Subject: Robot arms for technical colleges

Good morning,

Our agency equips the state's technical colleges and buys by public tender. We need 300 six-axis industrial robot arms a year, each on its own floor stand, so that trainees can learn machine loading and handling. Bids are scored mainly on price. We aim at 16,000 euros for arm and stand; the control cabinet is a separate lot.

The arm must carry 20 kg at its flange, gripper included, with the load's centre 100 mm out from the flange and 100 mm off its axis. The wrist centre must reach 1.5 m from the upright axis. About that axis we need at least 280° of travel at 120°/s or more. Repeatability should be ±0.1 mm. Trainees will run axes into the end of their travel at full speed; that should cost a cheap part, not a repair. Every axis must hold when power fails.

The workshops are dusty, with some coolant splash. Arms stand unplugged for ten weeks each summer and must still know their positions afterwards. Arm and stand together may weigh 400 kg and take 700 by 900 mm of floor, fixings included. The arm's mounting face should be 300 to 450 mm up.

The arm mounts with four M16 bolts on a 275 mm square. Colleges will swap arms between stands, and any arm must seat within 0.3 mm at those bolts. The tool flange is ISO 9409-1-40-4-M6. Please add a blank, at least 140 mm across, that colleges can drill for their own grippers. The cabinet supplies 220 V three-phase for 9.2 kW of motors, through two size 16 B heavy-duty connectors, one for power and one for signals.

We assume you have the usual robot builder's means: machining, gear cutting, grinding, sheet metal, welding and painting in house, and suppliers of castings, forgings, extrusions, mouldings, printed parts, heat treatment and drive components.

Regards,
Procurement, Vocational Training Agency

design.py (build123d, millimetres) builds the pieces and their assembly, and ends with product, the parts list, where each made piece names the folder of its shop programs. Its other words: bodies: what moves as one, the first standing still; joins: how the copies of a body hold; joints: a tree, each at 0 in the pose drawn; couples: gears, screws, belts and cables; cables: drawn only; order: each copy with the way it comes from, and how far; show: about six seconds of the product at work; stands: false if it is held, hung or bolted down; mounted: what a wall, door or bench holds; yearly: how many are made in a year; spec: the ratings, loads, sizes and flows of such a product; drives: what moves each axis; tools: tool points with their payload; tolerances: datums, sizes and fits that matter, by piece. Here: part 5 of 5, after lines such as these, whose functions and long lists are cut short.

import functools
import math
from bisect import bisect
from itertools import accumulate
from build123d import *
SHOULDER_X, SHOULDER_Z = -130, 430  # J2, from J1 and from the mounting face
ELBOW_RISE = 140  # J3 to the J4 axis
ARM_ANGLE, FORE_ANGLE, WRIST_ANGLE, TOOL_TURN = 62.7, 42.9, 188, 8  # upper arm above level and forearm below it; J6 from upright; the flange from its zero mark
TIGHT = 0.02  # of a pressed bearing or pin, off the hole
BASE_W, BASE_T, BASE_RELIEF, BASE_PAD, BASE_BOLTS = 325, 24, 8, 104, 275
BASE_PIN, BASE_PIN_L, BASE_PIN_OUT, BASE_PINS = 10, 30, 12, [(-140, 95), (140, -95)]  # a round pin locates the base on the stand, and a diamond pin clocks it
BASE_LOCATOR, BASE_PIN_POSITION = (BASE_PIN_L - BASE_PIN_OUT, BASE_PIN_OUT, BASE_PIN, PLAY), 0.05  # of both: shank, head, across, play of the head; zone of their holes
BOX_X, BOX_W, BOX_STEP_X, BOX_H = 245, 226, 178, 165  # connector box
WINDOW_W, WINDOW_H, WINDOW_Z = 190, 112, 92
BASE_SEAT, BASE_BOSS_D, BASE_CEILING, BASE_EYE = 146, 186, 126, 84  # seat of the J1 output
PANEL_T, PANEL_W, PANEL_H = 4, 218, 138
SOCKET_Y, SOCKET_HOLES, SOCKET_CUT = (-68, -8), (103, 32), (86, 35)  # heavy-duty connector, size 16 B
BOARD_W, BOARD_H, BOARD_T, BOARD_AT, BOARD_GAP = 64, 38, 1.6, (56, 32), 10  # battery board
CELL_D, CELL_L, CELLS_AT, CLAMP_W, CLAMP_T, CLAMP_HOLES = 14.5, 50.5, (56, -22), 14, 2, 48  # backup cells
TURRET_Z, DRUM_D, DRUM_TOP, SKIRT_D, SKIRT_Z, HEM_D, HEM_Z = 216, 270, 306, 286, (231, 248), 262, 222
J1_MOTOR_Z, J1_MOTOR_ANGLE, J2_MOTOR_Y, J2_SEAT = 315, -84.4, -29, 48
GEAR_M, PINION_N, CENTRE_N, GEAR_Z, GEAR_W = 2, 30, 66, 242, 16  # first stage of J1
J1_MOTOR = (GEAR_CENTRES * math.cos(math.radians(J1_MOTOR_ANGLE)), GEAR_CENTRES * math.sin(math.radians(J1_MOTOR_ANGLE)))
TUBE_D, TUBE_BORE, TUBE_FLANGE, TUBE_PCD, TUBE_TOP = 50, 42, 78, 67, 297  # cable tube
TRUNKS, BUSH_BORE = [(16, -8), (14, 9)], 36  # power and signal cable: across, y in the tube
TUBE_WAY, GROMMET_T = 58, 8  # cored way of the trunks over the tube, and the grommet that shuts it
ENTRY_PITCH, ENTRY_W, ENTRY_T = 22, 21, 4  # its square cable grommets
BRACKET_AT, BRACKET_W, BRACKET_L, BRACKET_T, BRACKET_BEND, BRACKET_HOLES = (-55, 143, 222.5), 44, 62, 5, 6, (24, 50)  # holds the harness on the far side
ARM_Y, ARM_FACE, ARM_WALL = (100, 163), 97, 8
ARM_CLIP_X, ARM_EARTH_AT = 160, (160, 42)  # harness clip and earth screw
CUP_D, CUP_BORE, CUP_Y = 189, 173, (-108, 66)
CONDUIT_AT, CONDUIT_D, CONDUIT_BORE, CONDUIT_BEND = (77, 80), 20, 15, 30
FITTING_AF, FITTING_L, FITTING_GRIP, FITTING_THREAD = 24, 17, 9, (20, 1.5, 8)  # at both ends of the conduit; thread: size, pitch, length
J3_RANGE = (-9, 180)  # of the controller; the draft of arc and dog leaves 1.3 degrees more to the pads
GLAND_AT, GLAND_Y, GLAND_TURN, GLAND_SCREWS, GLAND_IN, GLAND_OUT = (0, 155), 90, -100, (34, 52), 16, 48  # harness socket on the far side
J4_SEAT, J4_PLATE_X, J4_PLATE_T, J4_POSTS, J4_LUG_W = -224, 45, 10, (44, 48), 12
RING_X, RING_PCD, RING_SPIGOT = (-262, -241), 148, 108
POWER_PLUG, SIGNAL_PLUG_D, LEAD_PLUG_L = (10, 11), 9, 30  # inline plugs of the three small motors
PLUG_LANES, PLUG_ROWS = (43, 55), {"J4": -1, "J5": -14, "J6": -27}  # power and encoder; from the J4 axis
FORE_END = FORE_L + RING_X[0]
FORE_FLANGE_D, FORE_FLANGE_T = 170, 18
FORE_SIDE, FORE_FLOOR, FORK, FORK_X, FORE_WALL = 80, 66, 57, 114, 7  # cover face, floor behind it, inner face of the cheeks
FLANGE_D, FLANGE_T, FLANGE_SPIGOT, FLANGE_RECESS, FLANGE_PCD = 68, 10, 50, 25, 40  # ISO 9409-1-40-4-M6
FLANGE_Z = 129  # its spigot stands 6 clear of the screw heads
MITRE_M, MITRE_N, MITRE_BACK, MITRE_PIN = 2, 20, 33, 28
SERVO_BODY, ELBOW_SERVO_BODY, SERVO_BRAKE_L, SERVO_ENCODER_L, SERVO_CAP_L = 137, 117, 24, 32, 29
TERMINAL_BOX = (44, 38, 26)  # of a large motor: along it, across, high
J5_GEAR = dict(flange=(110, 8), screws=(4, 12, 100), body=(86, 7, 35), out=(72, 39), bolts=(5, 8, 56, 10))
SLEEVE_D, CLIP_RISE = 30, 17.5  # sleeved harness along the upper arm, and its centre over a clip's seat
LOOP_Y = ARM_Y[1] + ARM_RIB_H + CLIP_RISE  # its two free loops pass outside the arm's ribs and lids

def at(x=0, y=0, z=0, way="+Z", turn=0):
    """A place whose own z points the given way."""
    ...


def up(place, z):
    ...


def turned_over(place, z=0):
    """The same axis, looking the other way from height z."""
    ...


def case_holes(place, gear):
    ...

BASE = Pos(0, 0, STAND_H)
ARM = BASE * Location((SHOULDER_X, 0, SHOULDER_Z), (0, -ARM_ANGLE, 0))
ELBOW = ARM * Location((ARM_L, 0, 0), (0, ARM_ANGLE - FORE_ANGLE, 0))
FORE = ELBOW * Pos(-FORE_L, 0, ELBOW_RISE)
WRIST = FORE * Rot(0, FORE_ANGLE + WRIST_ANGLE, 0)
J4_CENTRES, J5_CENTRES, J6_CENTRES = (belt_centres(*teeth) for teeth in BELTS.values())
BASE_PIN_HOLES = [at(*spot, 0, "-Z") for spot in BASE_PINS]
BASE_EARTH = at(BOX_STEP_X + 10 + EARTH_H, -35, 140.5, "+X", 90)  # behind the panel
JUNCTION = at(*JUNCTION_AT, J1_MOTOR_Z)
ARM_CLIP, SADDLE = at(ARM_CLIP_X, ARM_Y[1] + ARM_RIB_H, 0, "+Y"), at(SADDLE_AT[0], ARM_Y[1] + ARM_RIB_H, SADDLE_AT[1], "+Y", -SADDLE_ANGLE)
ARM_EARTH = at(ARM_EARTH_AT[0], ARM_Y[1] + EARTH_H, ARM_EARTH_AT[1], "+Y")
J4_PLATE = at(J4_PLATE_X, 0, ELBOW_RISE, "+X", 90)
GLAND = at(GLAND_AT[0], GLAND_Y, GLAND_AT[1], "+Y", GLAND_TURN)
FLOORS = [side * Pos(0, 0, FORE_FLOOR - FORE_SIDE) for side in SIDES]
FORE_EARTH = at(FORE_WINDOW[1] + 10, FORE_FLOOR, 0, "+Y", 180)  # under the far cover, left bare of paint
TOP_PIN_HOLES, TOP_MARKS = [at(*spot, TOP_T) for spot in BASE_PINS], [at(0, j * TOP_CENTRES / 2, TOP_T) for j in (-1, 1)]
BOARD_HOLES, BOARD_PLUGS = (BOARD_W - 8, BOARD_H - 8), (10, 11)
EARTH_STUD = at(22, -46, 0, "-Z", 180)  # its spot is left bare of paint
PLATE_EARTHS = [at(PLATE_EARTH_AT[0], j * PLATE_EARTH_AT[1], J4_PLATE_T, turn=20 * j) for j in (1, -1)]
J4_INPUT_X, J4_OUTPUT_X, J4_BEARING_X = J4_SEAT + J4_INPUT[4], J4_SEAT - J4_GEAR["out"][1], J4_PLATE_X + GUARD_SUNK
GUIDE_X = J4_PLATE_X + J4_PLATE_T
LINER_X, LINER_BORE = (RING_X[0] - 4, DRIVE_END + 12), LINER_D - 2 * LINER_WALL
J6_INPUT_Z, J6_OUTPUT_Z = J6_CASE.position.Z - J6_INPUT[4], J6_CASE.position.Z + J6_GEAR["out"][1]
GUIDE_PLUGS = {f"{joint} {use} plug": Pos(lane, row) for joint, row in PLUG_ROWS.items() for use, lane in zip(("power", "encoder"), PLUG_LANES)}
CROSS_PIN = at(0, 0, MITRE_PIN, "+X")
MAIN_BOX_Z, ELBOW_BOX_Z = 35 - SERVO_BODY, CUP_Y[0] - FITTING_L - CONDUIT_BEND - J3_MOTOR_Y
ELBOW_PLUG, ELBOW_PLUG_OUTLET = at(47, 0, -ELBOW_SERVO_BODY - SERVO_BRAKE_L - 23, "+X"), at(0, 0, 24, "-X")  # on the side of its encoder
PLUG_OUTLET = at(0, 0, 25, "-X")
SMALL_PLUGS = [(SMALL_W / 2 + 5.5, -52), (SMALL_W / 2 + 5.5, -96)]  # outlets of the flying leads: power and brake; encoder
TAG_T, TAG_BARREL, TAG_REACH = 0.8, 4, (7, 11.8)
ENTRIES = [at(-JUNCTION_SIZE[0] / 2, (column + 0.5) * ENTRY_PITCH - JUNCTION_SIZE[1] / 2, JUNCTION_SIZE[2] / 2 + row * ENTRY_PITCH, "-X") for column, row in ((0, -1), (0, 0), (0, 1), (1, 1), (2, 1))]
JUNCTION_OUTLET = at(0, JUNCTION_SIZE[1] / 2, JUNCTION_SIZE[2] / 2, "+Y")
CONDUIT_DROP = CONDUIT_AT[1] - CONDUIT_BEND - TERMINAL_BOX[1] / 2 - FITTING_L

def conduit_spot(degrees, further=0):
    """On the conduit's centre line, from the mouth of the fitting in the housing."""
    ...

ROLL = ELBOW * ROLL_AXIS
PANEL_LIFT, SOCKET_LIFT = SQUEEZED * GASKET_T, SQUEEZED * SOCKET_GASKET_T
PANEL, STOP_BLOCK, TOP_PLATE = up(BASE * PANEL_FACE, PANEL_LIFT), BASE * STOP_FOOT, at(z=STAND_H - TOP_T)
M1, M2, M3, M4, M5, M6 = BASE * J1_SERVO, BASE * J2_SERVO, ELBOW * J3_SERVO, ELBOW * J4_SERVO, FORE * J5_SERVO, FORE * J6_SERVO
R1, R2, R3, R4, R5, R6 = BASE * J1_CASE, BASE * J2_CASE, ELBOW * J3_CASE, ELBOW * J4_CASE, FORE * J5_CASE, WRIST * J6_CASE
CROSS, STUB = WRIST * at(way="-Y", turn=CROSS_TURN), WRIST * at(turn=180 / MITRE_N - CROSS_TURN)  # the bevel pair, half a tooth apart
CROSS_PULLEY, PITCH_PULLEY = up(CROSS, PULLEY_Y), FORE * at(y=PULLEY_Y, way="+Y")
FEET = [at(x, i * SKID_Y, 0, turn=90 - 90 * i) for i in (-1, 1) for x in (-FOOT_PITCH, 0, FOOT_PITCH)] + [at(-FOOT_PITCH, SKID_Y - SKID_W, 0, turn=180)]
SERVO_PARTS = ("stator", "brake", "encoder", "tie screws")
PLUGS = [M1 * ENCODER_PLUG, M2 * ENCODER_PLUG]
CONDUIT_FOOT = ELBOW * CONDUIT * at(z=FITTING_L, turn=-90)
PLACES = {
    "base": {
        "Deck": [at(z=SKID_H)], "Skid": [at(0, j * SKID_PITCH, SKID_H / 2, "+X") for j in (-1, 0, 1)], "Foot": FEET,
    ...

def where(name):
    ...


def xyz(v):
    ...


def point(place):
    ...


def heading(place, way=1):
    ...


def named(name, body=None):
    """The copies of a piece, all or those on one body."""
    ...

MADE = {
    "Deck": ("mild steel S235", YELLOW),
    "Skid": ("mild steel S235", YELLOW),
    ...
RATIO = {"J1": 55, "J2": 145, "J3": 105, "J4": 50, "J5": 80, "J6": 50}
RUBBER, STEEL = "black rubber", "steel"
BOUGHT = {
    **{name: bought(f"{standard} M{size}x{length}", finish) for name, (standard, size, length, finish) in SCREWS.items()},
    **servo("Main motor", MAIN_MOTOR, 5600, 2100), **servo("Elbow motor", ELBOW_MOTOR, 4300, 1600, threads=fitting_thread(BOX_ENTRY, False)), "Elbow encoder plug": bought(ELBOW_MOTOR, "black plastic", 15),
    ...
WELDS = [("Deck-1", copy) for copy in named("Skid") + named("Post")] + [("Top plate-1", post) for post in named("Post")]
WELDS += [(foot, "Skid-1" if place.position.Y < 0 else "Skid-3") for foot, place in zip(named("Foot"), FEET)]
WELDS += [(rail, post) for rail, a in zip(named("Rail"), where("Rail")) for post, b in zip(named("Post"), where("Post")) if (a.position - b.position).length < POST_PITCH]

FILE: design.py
# Lip seals, caps and spring pins are drawn as fitted, without their oversize
PRESSED = [("J1 dowel-1", "Base-1"), *[(pin, "Upper arm-1") for pin in named("Arm dowel")], ("Stop pin-1", "Roll ring-1"), ("Tool dowel-1", "Tool flange-1"),
           ("Gear pin-1", "Mitre gear-1"), ("Gear pin-2", "Mitre gear-2"),
           ("Gear bearing inner ring-1", "Centre gear-1"), ("Drive bearing inner ring-1", "Drive tube-1"),
           ("Support bearing outer ring-1", "Bearing carrier-1"), ("Ring dowel-1", "Roll ring-1"), ("Base dowel-1", "Top plate-1"), ("Base diamond pin-1", "Top plate-1"),
           *[(outer, "Trunnion-1") for outer in named("Cross bearing outer ring")], *[(inner, "Cross shaft-1") for inner in named("Cross bearing inner ring")],
           ("Tube seal-1", "Turret-1"), ("Pinion seal-1", "Turret-1"), ("Input seal-1", "Turret-1"), ("Input seal-2", "Elbow housing-1"), ("Cross seal-1", "Trunnion-1"),
           *[(cap, "Upper arm-1") for cap in named("Sealing cap")], *zip(named("Buffer"), named("Stop screw")),
           ("Tube bush-1", "Cable tube-1"), ("Trunk grommet-1", "Turret-1")]
# The liner is held true to the roll axis while its adhesive cures. The flat joints of wrist, lids and covers have a film of liquid gasket, which is not drawn
JOINS = [[*pair, "weld"] for pair in WELDS] + [[*pair, "press"] for pair in PRESSED] + [
    ["Cable liner-1", "Roll ring-1", "glue"], ["Tube guard-1", "Roll motor plate-1", "glue"], *[[pad, "Elbow housing-1", "glue"] for pad in named("J4 buffer")],
    ["Cross circlip-1", "Cross shaft-1", "snap"], *[[f"{plug}-1", "Lead guide-1", "snap"] for plug in GUIDE_PLUGS], *[[tube, "Stop block-1", "glue"] for tube in named("Crush tube")],
    *[["Locking rings-1", copy, "clamp"] for copy in ("Drive tube-1", "Roll pulley-1")], *[["Conduit-1", fitting, "snap"] for fitting in named("Conduit fitting")]]


# ---------------------------------------------------------------- joints and drives
def hinge(name, on, moves, place, span=None):
    return {"name": name, "type": "hinge", "on": on, "moves": moves, "at": point(place), "axis": heading(place), **({"range": xyz(span)} if span else {})}


STRAIGHT = 270 - FORE_ANGLE - WRIST_ANGLE
# J5's is that of the bare flange; with the tool bar fitted the controller limits it to 115 each way from straight.
JOINTS = [
    hinge("J1", "base", "turret", up(BASE, TURRET_Z), (-160, 160)), hinge("J2", "turret", "upper arm", R2, (ARM_ANGLE - 240, ARM_ANGLE - 30)),
    hinge("J3", "upper arm", "elbow", R3, J3_RANGE), hinge("J4", "elbow", "forearm", up(ROLL, J4_SEAT), (-170, 170)),
    hinge("J5", "forearm", "wrist", FORE * at(way="+Y"), (STRAIGHT - 130, STRAIGHT + 130)), hinge("J6", "wrist", "flange", R6, (-360 - TOOL_TURN, 360 - TOOL_TURN)),
    hinge("J1 centre gear", "turret", "J1 centre gear", up(BASE, GEAR_Z)), hinge("J1 rotor", "turret", "J1 rotor", turned_over(M1)),
    hinge("J2 rotor", "turret", "J2 rotor", M2), hinge("J3 rotor", "elbow", "J3 rotor", M3),
    hinge("J4 drive", "elbow", "J4 drive", up(ROLL, J4_INPUT_X)), hinge("J4 rotor", "elbow", "J4 rotor", M4),
    hinge("J5 drive", "forearm", "J5 drive", PITCH_PULLEY), hinge("J5 rotor", "forearm", "J5 rotor", M5),
    hinge("J6 drive", "wrist", "J6 drive", up(STUB, J6_INPUT_Z)), hinge("cross shaft", "wrist", "cross shaft", up(CROSS, MITRE_BACK)), hinge("J6 rotor", "forearm", "J6 rotor", M6)]


def geared(follows, joint, sense, driver):
    return {"follows": follows, "drive": joint, "ratio": sense * RATIO[joint], "between": [f"{joint} reducer input-1", f"{joint} reducer {driver}-1"], "unit": True}


COUPLES = [
    geared("J1 centre gear", "J1", -1, "case"), geared("J2 rotor", "J2", 1, "output"), geared("J3 rotor", "J3", -1, "case"),
    geared("J4 drive", "J4", -1, "output"), geared("J5 drive", "J5", -1, "output"), geared("J6 drive", "J6", -1, "output"),
    {"follows": "J1 rotor", "drive": "J1 centre gear", "ratio": -CENTRE_N / PINION_N, "between": ["Pinion-1", "Centre gear-1"]},
    {"follows": "cross shaft", "drive": "J6 drive", "ratio": -1, "between": ["Mitre gear-1", "Mitre gear-2"]},
    {"follows": "J4 rotor", "drive": "J4 drive", "between": ["Roll motor pulley-1", "Roll pulley-1"], "belt": "J4 belt-1"},
    {"follows": "J5 rotor", "drive": "J5 drive", "between": ["Motor pulley-1", "Wrist pulley-1"], "belt": "J5 belt-1"},
    {"follows": "J6 rotor", "drive": "cross shaft", "between": ["Motor pulley-2", "Wrist pulley-2"], "belt": "J6 belt-1"}]


def drive(joint, motor, k, rated, peak, speed, **more):
    return {"joint": joint, "by": [f"{motor} motor stator-{k}", f"{motor} motor rotor-{k}"], "rated": rated, "peak": peak, "speed": speed, "brake": True, **more}


# Rated: the lesser of the reducer's rating and the motor's torque through the gearing, at 80% for a cycloidal drive and 67% for belt and strain wave.
# The motor limits J2 and J4, the reducer J3, J5 and J6, the drive's current limit J1. Peaks are worked out alike, with the motors at three times their rating.
# J1's speed is the limit that the cabinet must hold for the sake of the crush tubes; the motor could reach 149.
DRIVES = [drive("J1", "Main", 1, 490, 1225, 125), drive("J2", "Main", 2, 1100, 3000, 120), drive("J3", "Elbow", 1, 412, 1029, 170),
          drive("J4", "Wrist", 1, 70, 210, 400), drive("J5", "Wrist", 2, 63, 137, 330), drive("J6", "Wrist", 3, 25, 56, 500, **{"with": "J5"})]


# ---------------------------------------------------------------- cables
def run(body, frame, bend, *spots):
    """A cable's way on one body: straight between the spots, bent at this radius (or a spot's fourth number) at each corner."""
    p = [(frame * Pos(*spot[:3])).position for spot in spots]
    ways = [(b - a).normalized() for a, b in zip(p, p[1:])]
    marks = [(p[0], ways[0])]
    for spot, corner, a, b in zip(spots[1:], p[1:], ways, ways[1:]):
        r, half = (*spot, bend)[3], math.radians(a.get_angle(b)) / 2
        middle = [(corner + (b - a).normalized() * r * (1 / math.cos(half) - 1), (a + b).normalized())] * (half > 0.4)
        marks += [(corner - a * r * math.tan(half), a), *middle, (corner + b * r * math.tan(half), b)]
    marks.append((p[-1], ways[-1]))
    return [[body, xyz(here), xyz(way)] for k, (here, way) in enumerate(marks) if k == 0 or (here - marks[k - 1][0]).length > 0.5]


def cable(d, *runs, finish=RUBBER):
    return {"d": d, "finish": finish, "through": [mark for marks in runs for mark in marks]}


def trunk(d, lane, socket, entry):
    """Free from its socket to the grommet in the turret: the loop in the base and the run up the J1 tube, 0.65 m, twist by 250 degrees a metre at most."""
    inlet, bend, (x, y, top) = BOX_X + PANEL_LIFT + INSERT_BACK, 3.1 * d, entry
    far, low = lane + math.copysign(2 * bend, lane), BASE_SEAT - 10 - bend
    return cable(d, run("base", BASE, bend, (inlet, socket, WINDOW_Z), (inlet - 50, socket, WINDOW_Z), (20, far, low), (-2 * bend, far, low), (-2 * bend, lane, low), (0, lane, low), (0, lane, BASE_SEAT + 8)),
                 run("turret", BASE, bend, (0, lane, TUBE_TOP - 6), (0, lane, TUBE_TOP + GROMMET_T + 7), (0, y, top), entry))


def turret_lead(d, entry, rise, *spots):
    """From a motor to the lane between the J1 motor and the trunks, and along it to an entry of the junction."""
    x, y, z = ENTRY_ENDS[entry]
    return cable(d, run("turret", BASE, 3.05 * d, *spots, (spots[-1][0], LANE_Y, z + rise), (x - 30, LANE_Y, z + rise), (x, y, z + rise)))


def harness():
    """Clipped to the turret and to both ends of the upper arm. Each free loop is longer than its ends ever lie apart: 470 against 390 at J2, 380 against 365 at J3.
    The elbow's lies flat over the arm's lid and crosses the J3 axis, so that it bends there by about 95 degrees each way and does not swing out."""
    (x, y, z), low = (JUNCTION * up(JUNCTION_OUTLET, ENTRY_T)).position, BRACKET_AT[2] - CLIP_RISE
    along = lambda s, level=LOOP_Y: tuple((SADDLE * Pos(s, 0, CLIP_RISE + level - LOOP_Y)).position)
    inlet = [tuple((ARM.inverse() * ELBOW * GLAND * Pos(-GLAND_OUT - s, 0, LOOP_Y - GLAND_Y)).position) for s in (LOOP_LEGS[1], 0)]
    way = run("upper arm", ARM, SLEEVE_BEND, (ARM_CLIP_X - 10, LOOP_Y, 0), (210, LOOP_Y, 0), (290, HOLLOW_Y, 0), along(-124, HOLLOW_Y), along(-42), along(LOOP_LEGS[0]), *inlet)
    return cable(SLEEVE_D, run("turret", BASE, SLEEVE_BEND, (x, y, z), (x, LOOP_Y, z - 10), (4, LOOP_Y, low), (-184, LOOP_Y, low, 105), (-184, LOOP_Y, 312))[:-2],
                 way[:-1], [["elbow", *way[-1][1:]]], finish="dark grey rubber")


def socket_hole(x, z, y=GLAND_Y - GLAND_IN):
    return GLAND_AT[0] + x, y, GLAND_AT[1] + z


def plug_leads(joint, k):
    """A small motor's power (0) or encoder (1) lead, on both sides of its plug. The harness's side has a service loop, so that the plug draws out of the barrel."""
    row, lane, level = list(PLUG_ROWS).index(joint), PLUG_LANES[k], ELBOW_RISE + PLUG_ROWS[joint]
    (x, y, high), bend, (out, along) = socket_hole(-3 - LEAD_PITCH * k, LEAD_PITCH * (row - 1)), LEAD_BEND + LEAD_PITCH * row, SMALL_PLUGS[k]
    end, low = SERVICE_LOOP_X - bend, high - 2 * bend - 1
    fixed = run("elbow", ELBOW, LEAD_BEND, (x, y, high), (x, lane, high), (end, lane, high, bend), (end, lane, low, bend), (SERVICE_LOOP_X + 8, lane, low), (-10, lane, level), (GUIDE_X, lane, level))
    back, y, z = (GUIDE_X + LEAD_PLUG_L, lane, level), LINER_LANE * (1 - 2 * k), LINER_LANE * (3 - 2 * row)
    if joint == "J4":
        turn, over, top, outlet = back[0] + 20, lane - 46, ELBOW_RISE + 58, (J4_PLATE_X + along, out - J4_CENTRES)
        flying = run("elbow", ELBOW, LEAD_BEND, back, (turn, lane, level), (turn, over, top + 4 * k), (20 - 20 * k, over, top + 4 * k), (*outlet, top - 10), (*outlet, ELBOW_RISE + 10))
    else:
        turn = LINER_X[1] + 29 - y
        last = [(320, FORE_FLOOR + along, 42), (J5_PLUG_X, FORE_FLOOR + along, 42), (J5_PLUG_X, FORE_FLOOR + along, 10)] if joint == "J5" else [(420, y, z - 14 * k), (320, -FORE_FLOOR - along, 0), (J6_PLUG_X, -FORE_FLOOR - along, 0)]
        flying = (run("elbow", ELBOW, LEAD_BEND, back, (turn, lane, level), (turn, y, ELBOW_RISE + z), (LINER_X[1] - 10, y, ELBOW_RISE + z))
                  + run("forearm", FORE, 19, (FORE_END + 10, y, z), (FORE_END - 60, y, z), *last))
    return [cable(LEAD_D, marks, finish=LEAD_COLOURS[k]) for marks in (fixed, flying)]


def elbow_lead(d, hole, aside, *spots):
    """From the harness socket down past the drive tube's guard, and through the conduit into the J3 motor's terminal box."""
    x, z = CONDUIT_AT[0] + aside, CONDUIT_AT[1]
    way = [CONDUIT_FOOT * conduit_spot(*spot) * Pos(0, aside) for spot in ((0,), (45,), (90,), (90, CONDUIT_DROP + FITTING_L + FITTING_THREAD[2] + 3))]
    return cable(d, run("elbow", ELBOW, 3.05 * d, socket_hole(*hole), socket_hole(*hole, spots[0][1]), *spots, (x, aside - 24, z), (x, CUP_Y[0], z)), [["elbow", point(place), heading(place)] for place in way])


def barrel(frame, lug, straight=20):
    """The last stretch of an earth lead, into the barrel of its lug."""
    return [tuple((frame.inverse() * lug * Pos(TAG_REACH[1] + out, 0, TAG_BARREL / 2)).position) for out in (straight, 0)]


def earth_lead(body, frame, lug, *spots):
    return cable(3, run(body, frame, 10, *spots, *barrel(frame, lug)), finish="green plastic")


def forearm_earth():
    """Uncut from its lug in the elbow, through the middle of the liner, to its lug on the forearm."""
    (out, end), (bend, last) = barrel(ELBOW, ELBOW * J4_PLATE * PLATE_EARTHS[1]), barrel(FORE, FORE * FORE_EARTH, 10)
    turn, inside = LINER_X[1] + 12, FORK - 8
    return cable(3, run("elbow", ELBOW, 10, end, out, (turn, *out[1:]), (turn, 0, ELBOW_RISE), (LINER_X[1] - 10, 0, ELBOW_RISE)),
                 run("forearm", FORE, 9.2, (FORE_END + 10, 0, 0), (FORE_END - 90, 0, 0), (310, inside, 10), (bend[0], inside, 0), bend, last), finish="green plastic")


def cell_leads(x, pins):
    """Both leads of a backup cell, to its plug on the board."""
    y, z, plug = CELLS_AT[1], -CELL_D / 2, BOARD_AT[1] - BOARD_PLUGS[1]
    return [cable(1.2, run("base", PANEL, 3.8, (x, y + i * CELL_L / 2, z), (x, y + i * (CELL_L / 2 + 4), z), (x, y + i * (CELL_L / 2 + 4), -deep), (pin, plug, -deep), (pin, plug, -BOARD_GAP - BOARD_T)), finish=finish)
            for i, pin, deep, finish in zip((1, -1), pins, (24, 28), ("red plastic", "black plastic"))]


ENTRY_ENDS = [tuple((JUNCTION * up(entry, ENTRY_T)).position) for entry in ENTRIES]
LEAD_D, LEAD_PITCH, LEAD_BEND, LINER_LANE, SERVICE_LOOP_X = 6, 6.5, 18.2, 4.5, -70
LEAD_COLOURS = ("orange plastic", "black plastic")  # power, encoder
LOOP_LEGS = (95, 205)  # from the saddle and the harness socket to the corners of the elbow's loop, whose bend in the crook is eased to three diameters
LANE_Y, GAP_X, SLEEVE_BEND = -23, -60.3, 92  # GAP_X lies between the J1 and J2 motors
J1_BOX, J2_BOX = (J1_MOTOR[0], J1_MOTOR[1] - 77, J1_MOTOR_Z + SERVO_BODY - 57), (SHOULDER_X, J2_MOTOR_Y + 35 - SERVO_BODY, SHOULDER_Z - 77)
J1_PLUG, J2_PLUG = ((BASE.inverse() * up(plug * PLUG_OUTLET, 30)).position for plug in PLUGS)
INSERT_BACK = PANEL_T + SOCKET_LIFT - 14
HOLLOW_Y = sum(ARM_Y) / 2
J5_PLUG_X, J6_PLUG_X = J5_CENTRES + SMALL_PLUGS[0][0], J6_CENTRES + SMALL_PLUGS[0][0] + 5.5
J3_PLUG = (ELBOW_PLUG * up(ELBOW_PLUG_OUTLET, 14)).position

# Supply: the cabinet, which is left out, holds the mains breaker, the six drives, the fused 24 V supply and the dual-channel stop circuit that cuts the drives and drops the brakes.
#   Motor rails, 0-220 V three-phase from the drives, by the power socket, a contact a phase: J1 and J2 13 A (39 A peak, 2.5 mm2) and J3 9 A (27 A, 1.5 mm2) on its 40 A contacts,
#   J4 to J6 2.8 A (8.4 A, 0.75 mm2) on its 10 A ones.
#   Brake rail, 24 V 4 A from the cabinet's brake board, by the signal socket, and from the junction on in each motor's power lead: J1 to J3 0.8 A each, J4 to J6 0.3 A each.
#   Encoder rail, 5 V 1 A from the drives, by the signal socket, with an RS-485 pair for each encoder.
#   Backup rail, 3.6 V 0.5 mA from two cells through the battery board, whose diodes bar charging and whose resistor limits a short, joins the encoder cores at the signal socket.
#   Earth comes by the power socket to the lugs on the panel and on the base, whose bare feet and bolts earth the stand; by a core of the harness to the lug on the upper arm;
#   by another to a lug on the roll motor plate, whose seats on the elbow are bare; from a second lug there by a 2.5 mm2 lead of its own to the lug on the forearm;
#   and by a core of each power lead to that motor's frame, which sits on bare metal too.
#   The cores run uncut from the sockets to the motors or their plugs; the junction and the harness socket only grip them and let them branch. From the junction: a power and an encoder lead each to J1 and J2,
#   and the sleeved harness to the elbow, where it parts into a power and an encoder lead each for J3 to J6, and the earth lead.
#   J3's power lead is six loose cores in a braid (4 x 1.5 and 2 x 0.5 mm2), whose sheath is the conduit; its encoder lead leaves the terminal box again for the plug on the encoder.
#   The leads of J4 to J6 part at six plugs under the rear cover, rectangular for power and round for encoders, each keyed to its axis; those of J5 and J6 pass the liner one by one.
# Trunks and harness are loose torsion cores, for 360 degrees a metre, in a sleeve; each is drawn as one cable
CABLES = [
    trunk(*TRUNKS[0], SOCKET_Y[0], ENTRY_ENDS[3]), trunk(*TRUNKS[1], SOCKET_Y[1], ENTRY_ENDS[4]),
    turret_lead(11, 0, 0, J1_BOX, (*J1_BOX[:2], 279, 80), (-140, -188, 279, 34), (-137, -186, 358), (-84, -146, 338), (-84, -100, 329)),
    turret_lead(11, 1, 0, (J2_BOX[0] + 19, *J2_BOX[1:]), (-74, *J2_BOX[1:])),
    turret_lead(7, 2, 4, tuple(J1_PLUG), (J1_PLUG.X, J1_PLUG.Y, 476), (GAP_X, -172, 404), (GAP_X, -110, 377)),
    turret_lead(7, 2, -4, tuple(J2_PLUG), (J2_PLUG.X, J2_PLUG.Y + 20, J2_PLUG.Z), (GAP_X, -178, 369)),
    harness(),
    elbow_lead(8, (4.5, -2), -3.2, (4.5, 31.5, 99), (38, -4, 95)), elbow_lead(LEAD_D, (11.5, 0), 4.2, (11.5, 35.5, 100), (45, 1, 95)),
    cable(LEAD_D, run("elbow", M3, LEAD_BEND, (J3_PLUG.X, 0, ELBOW_BOX_Z - TERMINAL_BOX[0] / 2), tuple(J3_PLUG))),
    *[lead for joint in PLUG_ROWS for k in (0, 1) for lead in plug_leads(joint, k)],
    *[lead for i in (-1, 1) for lead in cell_leads(CELLS_AT[0] + i * CELL_D / 2, [BOARD_AT[0] + i * BOARD_PLUGS[0] + pin for pin in (-1, 1)])],
    cable(3, run("base", PANEL, 10, (BOARD_AT[0], BOARD_AT[1] + BOARD_PLUGS[1], -BOARD_GAP - BOARD_T), (BOARD_AT[0], BOARD_AT[1] + BOARD_PLUGS[1], -34), (SOCKET_Y[1], 30, -34), (SOCKET_Y[1], 30, INSERT_BACK))),
    earth_lead("base", PANEL, PANEL * EARTH_STUD, (SOCKET_Y[0], -36, INSERT_BACK), (SOCKET_Y[0], -36, -30), (-30, EARTH_STUD.position.Y, -30)),
    earth_lead("base", PANEL, BASE * BASE_EARTH, (SOCKET_Y[0], 36, INSERT_BACK), (SOCKET_Y[0], 36, -22), (-40, 46, -22), (BASE_EARTH.position.Y + 32, 46, -28)),
    earth_lead("upper arm", ARM, ARM * ARM_EARTH, (ARM_CLIP_X + 32, LOOP_Y, 0)),
    earth_lead("elbow", ELBOW, ELBOW * J4_PLATE * PLATE_EARTHS[0], socket_hole(5, 9), socket_hole(5, 9, 45), (12, 4, ELBOW_RISE + 47)), forearm_earth()]


# ---------------------------------------------------------------- order of assembly
def put(copies, place=None, travel=60, way=1):
    """These copies (or all of one piece) come along the z of that place."""
    return {"put": named(copies) or [copies] if isinstance(copies, str) else copies, **({"from": heading(place, way), "travel": travel} if place is not None else {})}


def fit(name, travel=60, body=None, way=1, pick=slice(None)):
    """Copies of a piece, each along its own axis; a step for each direction."""
    steps, places = {}, dict(zip(named(name), where(name)))
    for copy in named(name, body)[pick]:
        steps.setdefault(tuple(heading(places[copy], way)), []).append(copy)
    return [{"put": copies, "from": list(along), "travel": travel} for along, copies in steps.items()]


def group(name, steps, place, travel, way=1):
    return [{"group": name, "steps": steps}, put(f"@{name}", place, travel, way)]


def unit(joint):
    return [f"{joint} reducer {part}-1" for part in ("case", "output", "input")]


def rings(piece, k=1):
    return [f"{piece} bearing {part} ring-{k}" for part in ("outer", "inner")]


def large_motor(motor, k):
    return [f"{motor} motor {part}-{k}" for part in (*SERVO_PARTS, "rotor")] + ([f"Encoder plug-{k}", f"Encoder plug boot-{k}"] if motor == "Main" else ["Elbow encoder plug-1"])


def earthing(k):
    return [step for part in ("lug", "washer", "screw") for step in fit(f"Earth {part}", 90, pick=slice(k - 1, k))]


def small_motor(k, place, plate, screws_on, pulley):
    """A wrist motor takes its pulley, and then its plate, which passes over the pulley."""
    return [put([f"Wrist motor stator-{k}", f"Wrist motor rotor-{k}"]), put(pulley, place, 30), *fit("Motor pulley set screw", 20, pick=slice(k - 1, k)), put(plate, place, 40), *screws_on]


def belt(joint):  # it is slipped over its pulleys, then the motor is drawn back
    return {"put": [f"{joint} belt-1"], "in_place": "wound"}


FIRST, SECOND, DOWNWARD = slice(0, 4), slice(4, 8), at(way="-Z")
# The gear bearing is pressed on to the bare gear, and the drive bearing, warmed to 80 degrees, is pushed on to its tube, each by the inner ring; their outer rings then slide into the seats by hand.
ORDER = [
    put("Skid"), *[put(foot, place * at(way="+Y")) for foot, place in zip(named("Foot"), FEET)], put("Deck", at()), put("Post", at()), put("Rail", at(), 160), put("Top plate", at()), put(["Base dowel-1", "Base diamond pin-1"], at()),
    *group("J1", [
        put("Turret"), put("Tube seal", DOWNWARD, 140),
        *group("J1 reducer", [put(unit("J1")), *group("centre gear", [put("Centre gear"), put(rings("Gear"), at())], at(), 60), *fit("Centre gear screw", 80),
                              put("J1 case O-ring", at(), 80), put("Output O-ring-1", DOWNWARD), put("Cable tube", DOWNWARD, 170), *fit("Cable tube screw"), put("Drain O-ring", DOWNWARD)], DOWNWARD, 140),
        *fit("J1 case screw", 100),
        *group("base", [put("Base"), put("J1 dowel", at()), *group("stop", [put("Stop block"), *fit("Crush tube", 20)], at(), 40), *fit("Stop block screw"), *fit("Rating plate"), *fit("Rating plate screw"),
                        *fit("Grease plug", 30, "base"), *earthing(2)], DOWNWARD, 60),
        *fit("J1 output screw", 170), put("Tube bush", DOWNWARD, 170), {"put": ["Trunk grommet-1"], "path": [[0, 0, 26], [200, 0, 0]]}, put("Base lid", DOWNWARD), *fit("Base lid screw")], at(), 60),
    *fit("Base washer"), *fit("Base bolt", 70), *fit("Panel gasket"),
    *group("panel", [put("Connector panel"), *fit("Socket gasket"), put(["Power socket-1", "Power socket lever-1"], PANEL), put(["Signal socket-1", "Signal socket lever-1"], PANEL), *fit("Socket screw"),
                     *earthing(1), *fit("Standoff"), *fit("Battery board"), *fit("Board screw"), put("Backup cell-1", PANEL, way=-1), put("Backup cell-2", PANEL, way=-1), *fit("Cell clamp"), *fit("Cell clamp screw")], PANEL, 60),
    *fit("Panel screw"), *fit("Junction"), *fit("Junction screw", 70), put("Pinion seal", at()),
    *group("J1 motor", [put(large_motor("Main", 1)), put("Motor O-ring-1", M1, 70), put("Pinion", M1, 70), put("End screw seal-1", M1), put("Shaft end screw-1", M1)], at(), 320), *fit("Motor screw", 260, pick=FIRST),
    put("Input seal-1", M2, way=-1), put("J2 case O-ring", R2, 70), put(unit("J2"), R2, 140), *fit("J2 case screw", 90),
    *group("J2 motor", [put(large_motor("Main", 2)), put("Motor O-ring-2", M2, 70)], M2, 220, -1), *fit("Motor screw", 260, pick=SECOND), put("End screw seal-2", M2, 110), put("Shaft end screw-2", M2, 110),
    *fit("Stop screw", body="turret"), *fit("Buffer", body="turret"), *fit("Grease plug", 30, "turret"), put("Output O-ring-2", R2),
    *group("bracket", [put("Harness bracket"), *fit("Harness clip", body="turret"), *fit("Clip screw", body="turret")], R2, 60), *fit("Bracket screw", 80),
    *group("arm", [put("Upper arm"), *fit("Arm dowel", way=-1)], R2, 60), *fit("J2 output screw", 90), put("Sealing cap-1", R2, 70), *fit("Grease plug", 70, "upper arm"), put("Shoulder lid", R2), *fit("Arm lid screw", pick=slice(0, 6)),
    *fit("Harness clip", body="upper arm"), *fit("Harness saddle"), *fit("Clip screw", body="upper arm"), *earthing(3),
    *group("elbow", [
        put("Elbow housing"), put("Input seal-2", M3, 110, -1), put("J3 case O-ring", R3), put(unit("J3"), R3, 140), *fit("J3 case screw"),
        *group("J3 motor", [put(large_motor("Elbow", 1)), put("Motor O-ring-3", M3, 70)], M3, 150, -1), *fit("Motor screw", 230, "elbow"), put("End screw seal-3", M3, 110), put("Shaft end screw-3", M3, 110),
        *fit("Conduit fitting", 20), put("Conduit", CONDUIT_FOOT * Rot(0, -45, 0), 30), *fit("J3 buffer", 20),
        *fit("Grease plug", 30, "elbow"), *fit("Harness socket"), *fit("Harness socket screw", 130), put("Output O-ring-3", R3)], R3, 70, -1),
    *fit("J3 output screw", 90), put("Sealing cap-2", R3, 70), put("Elbow lid", R3), *fit("Arm lid screw", pick=slice(6, 12)),
    *group("J4 reducer", [put(unit("J4")), put("Drive tube", ROLL), *fit("Drive tube screw", 30), put(rings("Drive"), ROLL)], R4, 340), *fit("J4 case screw"),
    *group("J4 motor", small_motor(1, M4, "Roll motor plate", [*[put(bar, place * at(way="+Y"), 20) for bar, place in zip(named("Nut bar"), where("Nut bar"))],
                                                               *fit("Roll motor washer"), *fit("Roll motor screw"), *fit("Tube guard", 120)], "Roll motor pulley"), ROLL, 290), *fit("Roll plate screw", 110),
    put("Roll pulley", ROLL, 90), put("Locking rings", ROLL, 90), put("Thrust ring", ROLL, 90), *fit("Thrust screw", 90), belt("J4"), *earthing(4), *earthing(5),
    *fit("Lead guide", 90), *fit("Guide screw", 90), put([f"{plug}-1" for plug in GUIDE_PLUGS], ROLL, 90), *fit("J4 buffer"),
    *group("roll ring", [put("Roll ring"), put("Stop pin", R4, way=-1), put("Ring dowel", R4), put("Cable liner", R4, 370)], R4, 370), *fit("J4 output screw"),
    *group("forearm", [
        put("Forearm"), put("Wrist body", WRIST, 160), put(unit("J5"), R5, 70, -1), *fit("Cheek screw", pick=slice(0, 12)), *fit("J5 output screw", 130),
        *group("trunnion", [put("Trunnion"), put(rings("Cross", 1), CROSS, way=-1), put("Cross shaft", CROSS, 110, -1), put(rings("Cross", 2), CROSS), put("Cross circlip", CROSS), put("Cross seal", CROSS),
                            put("Mitre gear-1", CROSS, way=-1), put("Gear pin-1", CROSS * CROSS_PIN), *fit("Pulley key", 20, "cross shaft")], CROSS, 90),
        *fit("Trunnion screw"), *group("carrier", [put("Bearing carrier"), put(rings("Support"), CROSS, way=-1)], CROSS, 60), *fit("Cheek screw", pick=slice(12, 24)),
        *group("nose", [put("Wrist nose"), *group("J6 reducer", [put(unit("J6")), put("Gear stub", STUB, way=-1), *fit("Stub screw"), put("Mitre gear-2", STUB, way=-1), put("Gear pin-2", STUB * CROSS_PIN)], WRIST, 90),
                        *fit("J6 case screw")], WRIST, 90),
        *fit("Nose screw"), *fit("Grease plug", 30, "wrist"), *fit("Tool flange"), *fit("Flange screw"), *fit("Tool dowel", way=-1),
        *fit("Wrist pulley"), *fit("Pulley washer"), *fit("Pulley screw"),
        *group("J5 motor", small_motor(2, M5, "Motor plate-1", fit("Wrist motor screw", pick=FIRST), "Motor pulley-1"), M5, 150),
        *group("J6 motor", small_motor(3, M6, "Motor plate-2", fit("Wrist motor screw", pick=SECOND), "Motor pulley-2"), M6, 150),
        *fit("Motor plate washer"), *fit("Motor plate screw"), belt("J5"), belt("J6"), *earthing(6),
        *fit("Forearm cover"), *fit("Cover screw"), *fit("Cover tail screw")], R4, 60),
    *[{"put": [copy], "path": [heading(place, 42), xyz(place.position - up(ROLL, RING_X[0] - FORE_FLANGE_T).position)]} for copy, place in zip(named("Forearm screw"), where("Forearm screw"))],
    *fit("Rear cover"), *fit("Rear cover screw"), *fit("Tool adapter"), *fit("Tool bar"), *fit("Tool screw")]

SHOW = [{"move": {"J1": -25, "J2": -35, "J3": 30, "J4": 0, "J5": 5, "J6": 0}, "seconds": 1.2}, {"move": {"J2": -60, "J3": 38, "J5": 14, "J6": 90}, "seconds": 0.8},
        {"move": {"J1": 40, "J2": -15, "J3": 75, "J4": 90, "J5": 80}, "seconds": 1.4}, {"move": {"J1": 140, "J2": -45, "J3": 45, "J4": 0, "J5": -8, "J6": -270}, "seconds": 1.6},
        {"move": {"J1": 0, "J2": 0, "J3": 0, "J5": 0, "J6": 0}, "seconds": 2.2}]

# The threads of the forearm's cheeks are held close to the wrist's seats, and the two pins' holes in base and stand to their places.
TOLERANCES = {"Forearm": {"datums": [point(FLOORS[1] * Pos(J5_GEAR["screws"][2] / 2)), point(FLOORS[1] * Pos(J5_GEAR["body"][0] / 2, 0, -4))],
                          "features": [{"at": point(up(hole, -4)), "d": 4, "position": 0.2} for floor in FLOORS for hole in case_holes(floor, J5_GEAR)]},
              **{piece: {"features": [{"at": point(up(hole, -4)), "d": d, "size": "H7", "position": BASE_PIN_POSITION} for hole in holes]}
                 for piece, holes, d in (("Base", BASE_PIN_HOLES, BASE_PIN), ("Top plate", TOP_PIN_HOLES, BASE_PIN - TIGHT))}}

product = {
    "name": "Six-axis industrial robot on its stand", "yearly": 300,
    "pieces": {**{name: {"folder": name.lower().replace(" ", "_"), "material": material, "finish": finish} for name, (material, finish) in MADE.items()}, **BOUGHT},
    "bodies": {body: [copy for name in pieces for copy in named(name, body)] for body, pieces in PLACES.items()},
    "joins": JOINS, "joints": JOINTS, "couples": COUPLES, "drives": DRIVES,
    "tools": [{"on": "Tool flange-1", "at": point(up(WRIST, FLANGE_Z)), "payload_kg": 20}],
    "tolerances": TOLERANCES, "cables": CABLES, "order": ORDER, "show": SHOW,
    "stands": False, "mounted": named("Foot"),  # bolted to the floor through its feet
    "spec": {"grams": 325000, "volts": 220, "watts": 9200, "mates": [["Tool flange-1", f"PCD {FLANGE_PCD}"], ["Base-1", f"holes {BASE_BOLTS}"]]}}
